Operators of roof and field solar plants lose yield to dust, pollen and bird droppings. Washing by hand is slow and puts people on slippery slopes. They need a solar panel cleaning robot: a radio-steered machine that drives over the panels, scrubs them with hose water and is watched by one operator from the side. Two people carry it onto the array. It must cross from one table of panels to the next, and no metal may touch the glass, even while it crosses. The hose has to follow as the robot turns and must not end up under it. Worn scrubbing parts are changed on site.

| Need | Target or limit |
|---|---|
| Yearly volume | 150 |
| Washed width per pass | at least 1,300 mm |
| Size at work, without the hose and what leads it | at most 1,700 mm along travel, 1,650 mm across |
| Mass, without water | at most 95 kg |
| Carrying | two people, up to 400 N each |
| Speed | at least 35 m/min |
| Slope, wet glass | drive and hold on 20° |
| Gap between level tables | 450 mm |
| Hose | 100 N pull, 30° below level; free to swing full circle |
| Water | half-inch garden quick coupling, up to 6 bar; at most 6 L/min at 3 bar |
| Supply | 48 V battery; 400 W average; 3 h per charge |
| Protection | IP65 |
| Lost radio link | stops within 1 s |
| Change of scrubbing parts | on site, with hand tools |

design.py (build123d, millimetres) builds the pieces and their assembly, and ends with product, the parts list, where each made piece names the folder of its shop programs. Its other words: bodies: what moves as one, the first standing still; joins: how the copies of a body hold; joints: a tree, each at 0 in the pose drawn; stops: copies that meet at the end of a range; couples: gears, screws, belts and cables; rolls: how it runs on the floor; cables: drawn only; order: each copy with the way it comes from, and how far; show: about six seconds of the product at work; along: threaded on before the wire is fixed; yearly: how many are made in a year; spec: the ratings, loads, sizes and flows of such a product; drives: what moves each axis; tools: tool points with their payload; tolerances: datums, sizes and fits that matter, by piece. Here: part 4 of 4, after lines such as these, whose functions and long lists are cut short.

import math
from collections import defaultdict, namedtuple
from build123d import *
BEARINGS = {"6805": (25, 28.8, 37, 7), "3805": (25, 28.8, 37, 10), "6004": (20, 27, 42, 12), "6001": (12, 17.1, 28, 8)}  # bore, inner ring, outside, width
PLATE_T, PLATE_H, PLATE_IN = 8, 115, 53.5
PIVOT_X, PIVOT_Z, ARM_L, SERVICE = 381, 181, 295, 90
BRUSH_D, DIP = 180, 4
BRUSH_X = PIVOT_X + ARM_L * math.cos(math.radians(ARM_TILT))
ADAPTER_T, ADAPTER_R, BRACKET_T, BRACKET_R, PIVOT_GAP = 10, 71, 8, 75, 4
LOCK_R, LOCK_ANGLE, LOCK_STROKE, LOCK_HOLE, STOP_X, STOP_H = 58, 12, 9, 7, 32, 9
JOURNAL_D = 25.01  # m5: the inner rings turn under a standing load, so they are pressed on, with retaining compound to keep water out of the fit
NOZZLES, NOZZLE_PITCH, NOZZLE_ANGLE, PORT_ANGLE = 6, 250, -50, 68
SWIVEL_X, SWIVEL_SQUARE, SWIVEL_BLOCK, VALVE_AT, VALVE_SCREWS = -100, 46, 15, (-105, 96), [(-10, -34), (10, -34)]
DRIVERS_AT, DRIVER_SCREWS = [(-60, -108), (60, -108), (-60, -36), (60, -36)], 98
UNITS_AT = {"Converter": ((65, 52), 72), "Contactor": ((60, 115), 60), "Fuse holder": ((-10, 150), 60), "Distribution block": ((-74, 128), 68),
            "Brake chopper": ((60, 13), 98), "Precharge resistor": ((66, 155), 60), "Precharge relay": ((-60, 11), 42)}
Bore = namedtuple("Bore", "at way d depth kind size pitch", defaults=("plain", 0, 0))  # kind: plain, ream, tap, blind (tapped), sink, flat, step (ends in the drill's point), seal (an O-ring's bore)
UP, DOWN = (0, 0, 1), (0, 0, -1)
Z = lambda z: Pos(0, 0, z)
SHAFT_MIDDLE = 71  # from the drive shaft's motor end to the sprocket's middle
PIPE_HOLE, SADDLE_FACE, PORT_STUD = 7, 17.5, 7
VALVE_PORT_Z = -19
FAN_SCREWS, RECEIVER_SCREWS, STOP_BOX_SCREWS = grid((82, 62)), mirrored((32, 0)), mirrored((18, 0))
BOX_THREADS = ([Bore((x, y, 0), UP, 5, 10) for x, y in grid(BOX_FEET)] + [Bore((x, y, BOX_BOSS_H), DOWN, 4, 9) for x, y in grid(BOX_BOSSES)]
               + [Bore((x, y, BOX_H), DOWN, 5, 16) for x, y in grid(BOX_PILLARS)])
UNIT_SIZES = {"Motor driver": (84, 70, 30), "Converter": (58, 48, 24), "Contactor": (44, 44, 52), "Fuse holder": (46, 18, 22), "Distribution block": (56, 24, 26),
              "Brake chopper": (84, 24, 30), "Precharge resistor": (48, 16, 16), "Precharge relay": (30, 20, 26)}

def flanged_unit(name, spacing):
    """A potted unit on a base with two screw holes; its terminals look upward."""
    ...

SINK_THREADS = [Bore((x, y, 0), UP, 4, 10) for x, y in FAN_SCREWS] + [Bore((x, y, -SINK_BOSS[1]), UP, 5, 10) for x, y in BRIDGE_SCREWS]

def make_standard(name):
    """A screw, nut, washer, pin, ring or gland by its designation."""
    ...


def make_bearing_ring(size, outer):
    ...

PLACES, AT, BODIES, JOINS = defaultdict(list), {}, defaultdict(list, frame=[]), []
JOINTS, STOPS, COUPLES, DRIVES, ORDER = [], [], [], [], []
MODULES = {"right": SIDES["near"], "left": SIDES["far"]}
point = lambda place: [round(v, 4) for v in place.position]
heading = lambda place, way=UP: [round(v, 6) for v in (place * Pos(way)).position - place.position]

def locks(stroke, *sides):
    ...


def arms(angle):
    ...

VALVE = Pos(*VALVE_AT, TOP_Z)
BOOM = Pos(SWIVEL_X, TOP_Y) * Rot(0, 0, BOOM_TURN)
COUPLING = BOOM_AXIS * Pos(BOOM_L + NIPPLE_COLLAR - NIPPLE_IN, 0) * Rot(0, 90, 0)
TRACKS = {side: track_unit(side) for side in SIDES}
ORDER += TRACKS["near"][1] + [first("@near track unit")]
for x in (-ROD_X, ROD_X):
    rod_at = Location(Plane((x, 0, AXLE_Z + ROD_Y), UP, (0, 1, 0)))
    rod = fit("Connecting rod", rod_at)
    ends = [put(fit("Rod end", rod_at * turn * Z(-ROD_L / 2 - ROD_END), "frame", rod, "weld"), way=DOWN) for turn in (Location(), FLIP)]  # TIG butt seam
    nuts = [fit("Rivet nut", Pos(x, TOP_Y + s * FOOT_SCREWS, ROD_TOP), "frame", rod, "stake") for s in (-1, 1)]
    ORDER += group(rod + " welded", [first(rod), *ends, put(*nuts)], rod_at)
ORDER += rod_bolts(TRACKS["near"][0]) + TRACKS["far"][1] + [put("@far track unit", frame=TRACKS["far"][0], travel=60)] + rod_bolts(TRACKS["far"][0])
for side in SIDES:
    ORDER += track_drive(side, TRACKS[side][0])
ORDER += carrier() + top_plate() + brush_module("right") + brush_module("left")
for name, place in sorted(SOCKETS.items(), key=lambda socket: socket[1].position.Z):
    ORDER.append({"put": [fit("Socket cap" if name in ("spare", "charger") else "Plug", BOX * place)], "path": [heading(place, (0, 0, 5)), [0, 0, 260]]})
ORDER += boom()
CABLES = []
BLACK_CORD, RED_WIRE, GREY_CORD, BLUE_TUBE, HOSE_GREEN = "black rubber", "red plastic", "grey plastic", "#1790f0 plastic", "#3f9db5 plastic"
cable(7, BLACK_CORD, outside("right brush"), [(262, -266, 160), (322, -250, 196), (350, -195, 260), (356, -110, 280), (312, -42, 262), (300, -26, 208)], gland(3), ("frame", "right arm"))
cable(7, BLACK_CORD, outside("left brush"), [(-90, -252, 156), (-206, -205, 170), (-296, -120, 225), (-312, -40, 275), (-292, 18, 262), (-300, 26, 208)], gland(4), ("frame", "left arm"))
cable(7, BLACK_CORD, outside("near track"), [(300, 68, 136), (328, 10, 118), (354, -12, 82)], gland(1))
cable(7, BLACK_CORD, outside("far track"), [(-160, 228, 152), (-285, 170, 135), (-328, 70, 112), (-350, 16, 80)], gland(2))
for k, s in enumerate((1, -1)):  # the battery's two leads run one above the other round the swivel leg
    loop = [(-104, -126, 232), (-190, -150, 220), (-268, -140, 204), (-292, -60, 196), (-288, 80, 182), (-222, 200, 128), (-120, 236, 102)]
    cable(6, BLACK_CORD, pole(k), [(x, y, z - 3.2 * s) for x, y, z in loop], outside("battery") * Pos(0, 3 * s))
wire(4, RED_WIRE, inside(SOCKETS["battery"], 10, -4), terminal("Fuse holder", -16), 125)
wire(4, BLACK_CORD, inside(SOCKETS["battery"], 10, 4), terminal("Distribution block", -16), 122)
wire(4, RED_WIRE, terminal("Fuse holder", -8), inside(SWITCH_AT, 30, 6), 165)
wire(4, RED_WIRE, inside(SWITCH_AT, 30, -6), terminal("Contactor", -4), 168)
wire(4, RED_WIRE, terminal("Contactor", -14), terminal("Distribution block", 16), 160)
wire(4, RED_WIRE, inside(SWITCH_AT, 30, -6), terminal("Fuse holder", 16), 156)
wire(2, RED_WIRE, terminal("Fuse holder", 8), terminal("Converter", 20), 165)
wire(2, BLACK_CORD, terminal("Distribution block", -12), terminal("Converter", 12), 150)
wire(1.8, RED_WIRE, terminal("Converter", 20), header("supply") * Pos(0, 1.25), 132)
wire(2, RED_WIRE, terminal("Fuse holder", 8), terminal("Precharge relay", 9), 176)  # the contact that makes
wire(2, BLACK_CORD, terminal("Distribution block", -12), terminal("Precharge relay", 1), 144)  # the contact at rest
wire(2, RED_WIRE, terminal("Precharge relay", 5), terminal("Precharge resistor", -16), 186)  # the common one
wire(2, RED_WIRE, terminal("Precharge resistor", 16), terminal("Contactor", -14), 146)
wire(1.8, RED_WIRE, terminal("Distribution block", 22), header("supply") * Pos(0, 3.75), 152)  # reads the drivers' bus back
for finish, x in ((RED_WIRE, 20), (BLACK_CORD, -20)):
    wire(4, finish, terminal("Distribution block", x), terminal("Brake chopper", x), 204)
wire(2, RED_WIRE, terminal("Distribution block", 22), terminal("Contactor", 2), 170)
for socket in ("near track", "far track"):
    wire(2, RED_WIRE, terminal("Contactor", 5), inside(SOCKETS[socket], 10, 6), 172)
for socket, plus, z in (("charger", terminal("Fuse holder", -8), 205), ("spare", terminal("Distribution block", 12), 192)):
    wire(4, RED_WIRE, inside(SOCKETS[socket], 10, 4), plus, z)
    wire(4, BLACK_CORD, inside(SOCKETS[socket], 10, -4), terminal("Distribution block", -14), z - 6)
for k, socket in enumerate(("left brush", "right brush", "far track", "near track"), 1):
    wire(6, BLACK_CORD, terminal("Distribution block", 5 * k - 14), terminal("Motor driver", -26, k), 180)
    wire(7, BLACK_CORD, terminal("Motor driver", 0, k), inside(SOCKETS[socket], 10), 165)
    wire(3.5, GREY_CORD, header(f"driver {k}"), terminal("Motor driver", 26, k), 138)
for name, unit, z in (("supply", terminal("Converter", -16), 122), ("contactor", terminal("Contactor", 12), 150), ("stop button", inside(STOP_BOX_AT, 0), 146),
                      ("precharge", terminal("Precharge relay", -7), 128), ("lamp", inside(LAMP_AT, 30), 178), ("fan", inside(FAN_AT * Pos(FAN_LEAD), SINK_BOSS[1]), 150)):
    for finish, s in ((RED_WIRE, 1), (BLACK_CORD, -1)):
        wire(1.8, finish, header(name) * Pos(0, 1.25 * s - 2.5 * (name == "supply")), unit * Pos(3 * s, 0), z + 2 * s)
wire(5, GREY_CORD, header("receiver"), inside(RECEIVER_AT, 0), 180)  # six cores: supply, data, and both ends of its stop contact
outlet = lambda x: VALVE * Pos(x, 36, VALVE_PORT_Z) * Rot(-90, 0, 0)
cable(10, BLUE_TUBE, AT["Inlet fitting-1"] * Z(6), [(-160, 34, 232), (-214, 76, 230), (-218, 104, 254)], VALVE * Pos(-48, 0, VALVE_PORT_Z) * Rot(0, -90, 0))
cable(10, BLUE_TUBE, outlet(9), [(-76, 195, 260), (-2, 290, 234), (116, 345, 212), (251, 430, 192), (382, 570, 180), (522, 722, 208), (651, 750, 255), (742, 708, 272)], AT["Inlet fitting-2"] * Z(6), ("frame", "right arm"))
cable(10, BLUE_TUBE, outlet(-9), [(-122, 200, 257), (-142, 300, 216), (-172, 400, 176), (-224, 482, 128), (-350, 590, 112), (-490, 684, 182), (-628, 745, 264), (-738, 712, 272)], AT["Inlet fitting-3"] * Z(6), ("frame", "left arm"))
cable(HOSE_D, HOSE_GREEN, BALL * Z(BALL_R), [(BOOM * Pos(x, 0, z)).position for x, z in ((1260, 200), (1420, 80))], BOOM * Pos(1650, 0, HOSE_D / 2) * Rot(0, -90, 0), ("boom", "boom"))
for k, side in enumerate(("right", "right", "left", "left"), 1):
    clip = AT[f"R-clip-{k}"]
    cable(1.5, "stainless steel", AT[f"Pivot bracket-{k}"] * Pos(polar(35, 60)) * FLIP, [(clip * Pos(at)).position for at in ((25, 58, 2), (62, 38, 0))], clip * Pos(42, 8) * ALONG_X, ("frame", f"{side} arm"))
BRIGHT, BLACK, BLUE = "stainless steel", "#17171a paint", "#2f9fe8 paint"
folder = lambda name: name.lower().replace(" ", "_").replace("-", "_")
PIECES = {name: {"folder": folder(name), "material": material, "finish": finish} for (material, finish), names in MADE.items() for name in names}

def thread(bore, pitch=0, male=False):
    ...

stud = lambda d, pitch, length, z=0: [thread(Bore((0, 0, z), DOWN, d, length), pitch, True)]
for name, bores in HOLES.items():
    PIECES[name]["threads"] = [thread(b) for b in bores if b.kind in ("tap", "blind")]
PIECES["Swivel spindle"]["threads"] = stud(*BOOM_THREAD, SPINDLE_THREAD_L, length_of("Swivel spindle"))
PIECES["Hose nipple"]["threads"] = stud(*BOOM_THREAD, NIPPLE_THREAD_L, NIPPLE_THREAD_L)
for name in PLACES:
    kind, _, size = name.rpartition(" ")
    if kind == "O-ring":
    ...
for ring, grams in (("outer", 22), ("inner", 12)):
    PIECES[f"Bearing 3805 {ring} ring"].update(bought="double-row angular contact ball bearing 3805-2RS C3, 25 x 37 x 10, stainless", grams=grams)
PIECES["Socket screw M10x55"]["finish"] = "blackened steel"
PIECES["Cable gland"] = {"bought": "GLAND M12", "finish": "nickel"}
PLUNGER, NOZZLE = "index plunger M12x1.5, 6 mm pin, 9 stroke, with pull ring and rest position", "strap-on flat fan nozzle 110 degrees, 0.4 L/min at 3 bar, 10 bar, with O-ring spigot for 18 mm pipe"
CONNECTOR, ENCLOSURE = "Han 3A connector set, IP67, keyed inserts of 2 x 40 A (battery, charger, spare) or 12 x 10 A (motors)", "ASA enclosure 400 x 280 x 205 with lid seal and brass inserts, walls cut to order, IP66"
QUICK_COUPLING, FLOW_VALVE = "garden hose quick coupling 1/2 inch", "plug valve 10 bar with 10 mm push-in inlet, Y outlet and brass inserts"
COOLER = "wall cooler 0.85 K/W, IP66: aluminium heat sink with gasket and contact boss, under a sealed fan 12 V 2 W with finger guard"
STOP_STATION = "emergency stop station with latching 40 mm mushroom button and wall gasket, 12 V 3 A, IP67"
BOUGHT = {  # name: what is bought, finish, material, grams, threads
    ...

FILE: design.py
    "V-ring": ("V-ring seal VA-28", "black rubber", "rubber NBR", 2), "Clip strap": ("spring strap for strap-on nozzles and saddles, 18 mm pipe", BRIGHT, "stainless spring steel 301", 5),
    "Plunger body": (PLUNGER, BRIGHT, "stainless steel 303", 20, stud(12, 1.5, BRACKET_T)), "Plunger pin": (PLUNGER, BRIGHT, "stainless steel 303", 12),
    "Nozzle holder": (NOZZLE, "black plastic", "PP", 6, [thread(Bore((21, 0, 0), (1, 0, 0), 14, 8), 1.5, True)]),
    "Nozzle cap": (NOZZLE, "#e0222e plastic", "PP", 5, [thread(Bore((0, 0, 22), UP, 14, 7), 1.5)]),
    "Pipe saddle": ("strap-on saddle 10 bar for 18 mm pipe with O-ring spigot and M10x1 brass insert", "black plastic", "PP", 8, [thread(Bore((SADDLE_FACE, 0, 0), (-1, 0, 0), 10, PORT_STUD + 0.6), 1)]),
    "Pipe plug": ("socket plug M14x1.5 with thread seal", BRIGHT, "stainless steel 304", 9, stud(14, 1.5, 9)),
    "Port plug": ("socket plug M10x1 with sealing ring", BRIGHT, "stainless steel 304", 5, stud(10, 1, PORT_STUD)),
    "Inlet fitting": ("push-in fitting M10x1 with sealing ring, for 10 mm tube", BRIGHT, "stainless steel 316", 18, stud(10, 1, PORT_STUD)),
    "Valve body": (FLOW_VALVE, "#3a3b3e plastic", "PP", 90, [thread(Bore((x, y, 0), DOWN, 4, 10)) for x, y in VALVE_SCREWS]), "Valve knob": (FLOW_VALVE, "#3a3b3e plastic", "PP", 18),
    "Coupling sleeve": (QUICK_COUPLING, "#e2452c plastic", "acetal (POM)", 22), "Coupling nut": (QUICK_COUPLING, "#77787a plastic", "acetal (POM)", 14),
    "Hose end": ("garden hose 3/8 inch, 15 outside, 20 bar", HOSE_GREEN, "PVC", 17), "Hose ball": ("clamp-on stop ball 44 for 15 mm hose", "black plastic", "PP", 35),
    "Box": (ENCLOSURE, "#1b1b1d plastic", "ASA", 1500, [thread(b) for b in BOX_THREADS]), "Box lid": (ENCLOSURE, "#1b1b1d plastic", "ASA", 750),
    "Battery": ("lithium-ion battery 48 V 40 Ah, 13 x 8 cells 21700 of 5 Ah, with protection board, 50 A fuse, thermistor and covered terminals, IP65", "#232226 plastic", "ABS V0", 12500),
    "Battery strap": ("cam buckle strap 40 mm", "black fabric", "fabric", 70), "Box strap": ("cam buckle strap 50 mm", "black fabric", "fabric", 110),
    "Motor driver": ("brushless motor driver 48 V 15 A with soft start, current limit, brake output and a 12 V enable input that feeds its gate drive (safe torque off)", "#2a2a2e paint", "aluminium 6063-T6", 220),
    "Converter": ("DC/DC converter 48 V to 12 V 3 A, common minus", "aluminium", "aluminium 6063-T6", 110), "Contactor": ("DC contactor 48 V 60 A with auxiliary contact 2 A, coil 12 V 3 W", "black plastic", "PBT-GF30 V0", 190),
    "Fuse holder": ("two-way fuse holder with a 40 A and a 3 A fuse, 58 V", "black plastic", "PBT-GF30 V0", 35),
    "Distribution block": ("distribution block, two poles, 58 V 60 A, with five 15 A fuses and a 1 A fuse", "grey plastic", "PA6 V0", 80),
    "Brake chopper": ("brake chopper with resistor, 48 V bus, clamps at 57 V, 300 W for 5 s", "#2a2a2e paint", "aluminium 6063-T6", 130),
    "Precharge resistor": ("precharge resistor 100 ohm 50 W in an aluminium case", "aluminium", "aluminium 6063-T6", 30),
    "Precharge relay": ("flange-mount changeover relay, contacts 60 V DC 2 A, coil 12 V 0.5 W", "black plastic", "PBT-GF30 V0", 25),
    "Socket": (CONNECTOR, "#c9cacb paint", "zinc", 45, stud(20, 1.5, 10)), "Plug": (CONNECTOR, "#c9cacb paint", "zinc", 70), "Socket cap": (CONNECTOR, "#c9cacb paint", "zinc", 25),
    "Heat sink": (COOLER, "black anodised aluminium", "aluminium 6063-T6", 195, [thread(b) for b in SINK_THREADS]), "Fan": (COOLER, "#3f5578 plastic", "PBT-GF30", 95),
    **{f"Panel nut M{d}": (f"panel lock nut M{d}x1.5", "nickel", "brass C360", 6, [thread(Bore((0, 0, 0), UP, d, 4), 1.5)]) for d in (20, 22)},
    "Vent": ("membrane vent M20x1.5, IP66", "black plastic", "PA6", 12, stud(20, 1.5, 10)),
    "Lamp": ("LED pilot lamp 22 mm, green, 12 V 0.3 W, IP67", "#35e060 plastic", "PC", 20, stud(22, 1.5, 10)),
    "Stop box": (STOP_STATION, "#e8c81e plastic", "PC", 110, [thread(Bore((x, y, 0), UP, 4, 10)) for x, y in STOP_BOX_SCREWS]), "Stop button": (STOP_STATION, "#d01818 plastic", "PA6", 25),
    "Main switch": ("battery main switch 22 mm, 48 V 100 A, IP67", "black plastic", "PA6", 90, stud(22, 1.5, 10)),
    "Receiver": ("safety radio receiver 2.4 GHz 12 V 1 W with its own monitored stop relay 2 A, aerial and gasket, 150 m, IP67", "white plastic", "ASA", 130,
                 [thread(Bore((x, y, 0), UP, 4, 10)) for x, y in RECEIVER_SCREWS]),
}
for name, facts in BOUGHT.items():
    PIECES[name] = dict(zip(("bought", "finish", "material", "grams", "threads"), facts))
for name in ("R-clip", "Circlip", "Clip strap"):
    PIECES[name]["flexible"] = True
PIECES["Rivet nut"]["set"] = True


def copies(name):
    """All copies of a piece, in their places."""
    if name.endswith(" ring"):
        shape = make_bearing_ring(name.split()[1], "outer" in name)
    elif name in BOUGHT or "folder" in PIECES[name]:
        shape = flanged_unit(name, UNITS_AT[name][1] if name in UNITS_AT else DRIVER_SCREWS) if name in UNIT_SIZES else globals()["make_" + folder(name)]()
    else:
        shape = make_standard(PIECES[name]["bought"])
    return [place * shape for place in PLACES[name]]


if __name__ == "__main__":
    assembly = Compound(children=[
        *copies("Side plate"),  # Side plate
        *copies("Plate spacer"),  # Plate spacer
        *copies("Rod sleeve"),  # Rod sleeve
        *copies("Wheel spacer"),  # Wheel spacer
        *copies("Roller spacer"),  # Roller spacer
        *copies("Drive spacer"),  # Drive spacer
        *copies("Sprocket"),  # Sprocket
        *copies("Motor flange"),  # Motor flange
        *copies("Bearing cap"),  # Bearing cap
        *copies("Tension post"),  # Tension post
        *copies("Connecting rod"),  # Connecting rod
        *copies("Rod end"),  # Rod end
        *copies("Guard collar"),  # Guard collar
        *copies("Collar cap"),  # Collar cap
        *copies("Brush arm"),  # Brush arm
        *copies("Adapter disc"),  # Adapter disc
        *copies("Pivot bracket"),  # Pivot bracket
        *copies("Arm spacer"),  # Arm spacer
        *copies("Stop post"),  # Stop post
        *copies("Cross tube"),  # Cross tube
        *copies("Tube end"),  # Tube end
        *copies("Bearing cup"),  # Bearing cup
        *copies("Core hub"),  # Core hub
        *copies("Drive cup"),  # Drive cup
        *copies("Idle sleeve"),  # Idle sleeve
        *copies("Motor pulley"),  # Motor pulley
        *copies("Brush pulley"),  # Brush pulley
        *copies("Hood rib"),  # Hood rib
        *copies("Hood rail"),  # Hood rail
        *copies("Spray pipe"),  # Spray pipe
        *copies("Centre axle"),  # Centre axle
        *copies("Battery stop"),  # Battery stop
        *copies("Wheel sleeve"),  # Wheel sleeve
        *copies("Support roller"),  # Support roller
        *copies("Roller sleeve"),  # Roller sleeve
        *copies("Belt cam"),  # Belt cam
        *copies("Swivel housing"),  # Swivel housing
        *copies("Boom elbow"),  # Boom elbow
        *copies("Boom tube"),  # Boom tube
        *copies("Boom end"),  # Boom end
        *copies("Wheel hub"),  # Wheel hub
        *copies("Swivel cap"),  # Swivel cap
        *copies("Brush shaft"),  # Brush shaft
        *copies("Roller axle"),  # Roller axle
        *copies("Arm lid"),  # Arm lid
        *copies("Idle lid"),  # Idle lid
        *copies("Short hood"),  # Short hood
        *copies("Long hood"),  # Long hood
        *copies("Carrier tray"),  # Carrier tray
        *copies("Mounting plate"),  # Mounting plate
        *copies("Heat bridge"),  # Heat bridge
        *copies("Track guard"),  # Track guard
        *copies("Brush guard"),  # Brush guard
        *copies("Side leg"),  # Side leg
        *copies("Swivel leg"),  # Swivel leg
        *copies("Side wing"),  # Side wing
        *copies("Swivel wing"),  # Swivel wing
        *copies("Cross brace"),  # Cross brace
        *copies("Idler axle"),  # Idler axle
        *copies("Drive shaft"),  # Drive shaft
        *copies("Pivot pin"),  # Pivot pin
        *copies("Float pin"),  # Float pin
        *copies("Swivel spindle"),  # Swivel spindle
        *copies("Track wheel"),  # Track wheel
        *copies("Drive drum"),  # Drive drum
        *copies("Pivot bush"),  # Pivot bush
        *copies("Float bush"),  # Float bush
        *copies("Pivot collar"),  # Pivot collar
        *copies("Skid"),  # Skid
        *copies("End hub"),  # End hub
        *copies("Hose nipple"),  # Hose nipple
        *copies("Short skirt"),  # Short skirt
        *copies("Long skirt"),  # Long skirt
        *copies("Control board"),  # Control board
        *copies("Bearing 6805 outer ring"),  # Bearing 6805 outer ring
        *copies("Bearing 6805 inner ring"),  # Bearing 6805 inner ring
        *copies("Bearing 3805 outer ring"),  # Bearing 3805 outer ring
        *copies("Bearing 3805 inner ring"),  # Bearing 3805 inner ring
        *copies("Socket screw M5x16"),  # Socket screw M5x16
        *copies("Button screw M4x16"),  # Button screw M4x16
        *copies("Bearing 6004 outer ring"),  # Bearing 6004 outer ring
        *copies("Bearing 6004 inner ring"),  # Bearing 6004 inner ring
        *copies("Button screw M6x20"),  # Button screw M6x20
        *copies("Bearing 6001 outer ring"),  # Bearing 6001 outer ring
        *copies("Bearing 6001 inner ring"),  # Bearing 6001 inner ring
        *copies("Button screw M8x20"),  # Button screw M8x20
        *copies("Button screw M5x12"),  # Button screw M5x12
        *copies("Nut M5"),  # Nut M5
        *copies("Hex bolt M5x60"),  # Hex bolt M5x60
        *copies("Washer M10"),  # Washer M10
        *copies("Hex bolt M10x150"),  # Hex bolt M10x150
        *copies("Set screw M4x5"),  # Set screw M4x5
        *copies("Socket screw M3x16"),  # Socket screw M3x16
        *copies("Button screw M4x6"),  # Button screw M4x6
        *copies("Button screw M5x16"),  # Button screw M5x16
        *copies("Lock nut M5"),  # Lock nut M5
        *copies("Standoff M3x10"),  # Standoff M3x10
        *copies("Button screw M4x8"),  # Button screw M4x8
        *copies("Button screw M4x10"),  # Button screw M4x10
        *copies("Socket screw M5x25"),  # Socket screw M5x25
        *copies("O-ring 12x2"),  # O-ring 12x2
        *copies("O-ring 21x2"),  # O-ring 21x2
        *copies("Button screw M4x12"),  # Button screw M4x12
        *copies("Button screw M3x8"),  # Button screw M3x8
        *copies("Button screw M5x20"),  # Button screw M5x20
        *copies("Button screw M5x25"),  # Button screw M5x25
        *copies("Set screw M4x10"),  # Set screw M4x10
        *copies("Countersunk screw M4x16"),  # Countersunk screw M4x16
        *copies("Socket screw M10x55"),  # Socket screw M10x55
        *copies("Button screw M5x35"),  # Button screw M5x35
        *copies("Socket screw M5x40"),  # Socket screw M5x40
        *copies("Nut M4"),  # Nut M4
        *copies("Dowel 5x16"),  # Dowel 5x16
        *copies("Set screw M8x40"),  # Set screw M8x40
        *copies("Washer M8"),  # Washer M8
        *copies("Lock nut M8"),  # Lock nut M8
        *copies("Hex bolt M8x40"),  # Hex bolt M8x40
        *copies("Nut M8"),  # Nut M8
        *copies("Socket screw M8x16"),  # Socket screw M8x16
        *copies("O-ring 10.5x2.7"),  # O-ring 10.5x2.7
        *copies("Cable gland"),  # Cable gland
        *copies("Track motor"),  # Track motor
        *copies("Track motor shaft"),  # Track motor shaft
        *copies("Brush motor"),  # Brush motor
        *copies("Brush motor shaft"),  # Brush motor shaft
        *copies("Track belt"),  # Track belt
        *copies("Tread"),  # Tread
        *copies("Toothed belt"),  # Toothed belt
        *copies("Drive key"),  # Drive key
        *copies("Handle"),  # Handle
        *copies("Rivet nut"),  # Rivet nut
        *copies("Eye bolt"),  # Eye bolt
        *copies("Short brush"),  # Short brush
        *copies("Middle brush"),  # Middle brush
        *copies("Long brush"),  # Long brush
        *copies("Tube cap"),  # Tube cap
        *copies("Rail cap"),  # Rail cap
        *copies("R-clip"),  # R-clip
        *copies("Circlip"),  # Circlip
        *copies("V-ring"),  # V-ring
        *copies("Clip strap"),  # Clip strap
        *copies("Plunger body"),  # Plunger body
        *copies("Plunger pin"),  # Plunger pin
        *copies("Nozzle holder"),  # Nozzle holder
        *copies("Nozzle cap"),  # Nozzle cap
        *copies("Pipe saddle"),  # Pipe saddle
        *copies("Pipe plug"),  # Pipe plug
        *copies("Port plug"),  # Port plug
        *copies("Inlet fitting"),  # Inlet fitting
        *copies("Valve body"),  # Valve body
        *copies("Valve knob"),  # Valve knob
        *copies("Coupling sleeve"),  # Coupling sleeve
        *copies("Coupling nut"),  # Coupling nut
        *copies("Hose end"),  # Hose end
        *copies("Hose ball"),  # Hose ball
        *copies("Box"),  # Box
        *copies("Box lid"),  # Box lid
        *copies("Battery"),  # Battery
        *copies("Battery strap"),  # Battery strap
        *copies("Box strap"),  # Box strap
        *copies("Motor driver"),  # Motor driver
        *copies("Converter"),  # Converter
        *copies("Contactor"),  # Contactor
        *copies("Fuse holder"),  # Fuse holder
        *copies("Distribution block"),  # Distribution block
        *copies("Brake chopper"),  # Brake chopper
        *copies("Precharge resistor"),  # Precharge resistor
        *copies("Precharge relay"),  # Precharge relay
        *copies("Socket"),  # Socket
        *copies("Plug"),  # Plug
        *copies("Socket cap"),  # Socket cap
        *copies("Heat sink"),  # Heat sink
        *copies("Fan"),  # Fan
        *copies("Panel nut M20"),  # Panel nut M20
        *copies("Panel nut M22"),  # Panel nut M22
        *copies("Vent"),  # Vent
        *copies("Lamp"),  # Lamp
        *copies("Stop box"),  # Stop box
        *copies("Stop button"),  # Stop button
        *copies("Main switch"),  # Main switch
        *copies("Receiver"),  # Receiver
    ])

product = {
    "name": "Solar panel cleaning robot",
    "yearly": 150,
    "pieces": PIECES,
    "bodies": dict(BODIES),
    "joins": JOINS,
    "joints": JOINTS,
    "stops": STOPS,
    "couples": COUPLES,
    "drives": DRIVES,
    "tolerances": {"Drive shaft": {"features": [{"at": [JOURNAL_D / 2, 0, SHAFT_MIDDLE + s * (PLATE_IN + BEARINGS["6805"][3] / 2)], "size": [-0.007, 0.007]} for s in (-1, 1)]}},  # its journals, within 25 k5 to m5
    # Electrics
    # 48 V rail, 40 Ah battery, 8 A in work and 31 A at peak: battery plug > 40 A fuse > main switch > 60 A contactor > distribution block, on 6 mm2 wire;
    #   from there a 15 A fuse and 2.5 mm2 wire to each of the four drivers and to the brake chopper, which takes what the motors feed back.
    #   The charger socket lies behind the fuse, and the spare socket, a 48 V outlet, on the distribution block; both on 6 mm2.
    #   The drivers' bus has a 100 ohm 50 W resistor on a changeover relay: pulled in, it charges the capacitors through the 3 A fuse; dropped, it empties them in 2 s.
    # 12 V rail, 3 A, from the converter, behind the main switch and the 3 A fuse: control board, radio receiver 0.08 A, and on the board's MOSFET outputs
    #   contactor coil 0.25 A, precharge relay 0.04 A, fan 0.17 A and lamp 0.03 A. Two more wires of the board's supply plug bring it the volts of battery and bus.
    #   Contactor, precharge relay, stop button, fan and lamp each have a board plug of a kind of their own, so that their leads can't be swapped.
    # 5 V rail, 0.03 A, from the board's regulator: processor and watchdog.
    # Drivers 1 and 2: left and right brush motor, 4 A and 7 A at peak. Drivers 3 and 4: far and near track motor, 4 A and 8 A at peak, and its 48 V 0.2 A brake.
    #   One hybrid cable through a keyed plug takes phases, Hall sensors and brake to each motor; one signal cable takes speed, direction, tacho and enable to the board.
    # The brakes' plus comes through the 1 A fuse and the contactor's auxiliary contact; their minus through the drivers' brake outputs.
    # Stop chain, without the processor: 12 V > stop button > the receiver's stop relay > contactor coil, precharge relay coil and the four drivers' enable inputs.
    #   The button, the handset's stop or 0.5 s without the link takes enable and supply off all drivers and the outlet, and opens the brakes' circuit.
    # The processor switches both coils' minus, and drops them on the handset's stop or a flat battery; a watchdog chip resets it, and so drops them, within 0.3 s if it hangs.
    #   It reads chain and bus back: it doesn't start if the bus is live before precharge (a welded contact, a shorted MOSFET), and gives up if the bus isn't up after 2 s.
    # Of the 26 W lost in the shut box, half leave through the cooler and half through the walls; the warmest driver's base runs about 22 K over the air outside.
    "cables": CABLES,
    "order": ORDER,  # screws without a lock nut, and the boom's two threads, go in with thread locker
    "rolls": {"along": [1, 0, 0], "wheels": [["near track", "Sprocket-1"], ["far track", "Sprocket-2"]], "driven_by": "near track"},
    "tools": [{"on": f"Middle brush-{k}", "at": [s * BRUSH_X, 0, 0], "payload_kg": 0} for k, s in ((1, 1), (2, -1))],

    "show": [
        {"move": {"near track": -900, "far track": 900, "right brush": 1800, "left brush": 1800, "boom": -30}, "seconds": 2, "steady": True},
        {"move": {"near track": 0, "far track": 0, "right brush": 3600, "left brush": 3600, "boom": 35}, "seconds": 2, "steady": True},
        {"move": locks(LOCK_STROKE, *MODULES), "seconds": 0.3},
        {"move": arms(SERVICE - DIP), "seconds": 1},
        {"move": arms(0), "seconds": 1},
        {"move": locks(0, *MODULES), "seconds": 0.3},
    ],
    "spec": {
        "grams": 87500, "volts": 48, "watts": 400, "ip": 65, "run_hours": 3,
        "loads": [{"on": "Hose nipple-1", "newtons": 100, "way": heading(BOOM * Rot(0, 30, 0), (1, 0, 0)), "at": point(COUPLING)},  # the trailing hose, 30 degrees down
                  {"on": "Handle-1", "newtons": 400, "way": list(UP)}],  # two people carry it
        "flows": [{"of": "water", "bar": 6, "in": point(COUPLING * Z(18)), "out": point(AT["Inlet fitting-1"] * Z(3)), "bore": 6},
                  {"of": "water", "bar": 6, "in": point(VALVE * Pos(-44, 0, VALVE_PORT_Z)), "out": point(outlet(9) * Z(-3)), "open": {"flow valve": 0}, "shut": {"flow valve": 90}, "bore": 5},
                  *({"of": "water", "bar": 6, "in": point(AT[f"Inlet fitting-{k + 1}"] * Z(3)), "out": point(AT[f"Nozzle cap-{k * NOZZLES}"] * Z(39)), "bore": 1.5} for k in (1, 2))],
    },
}
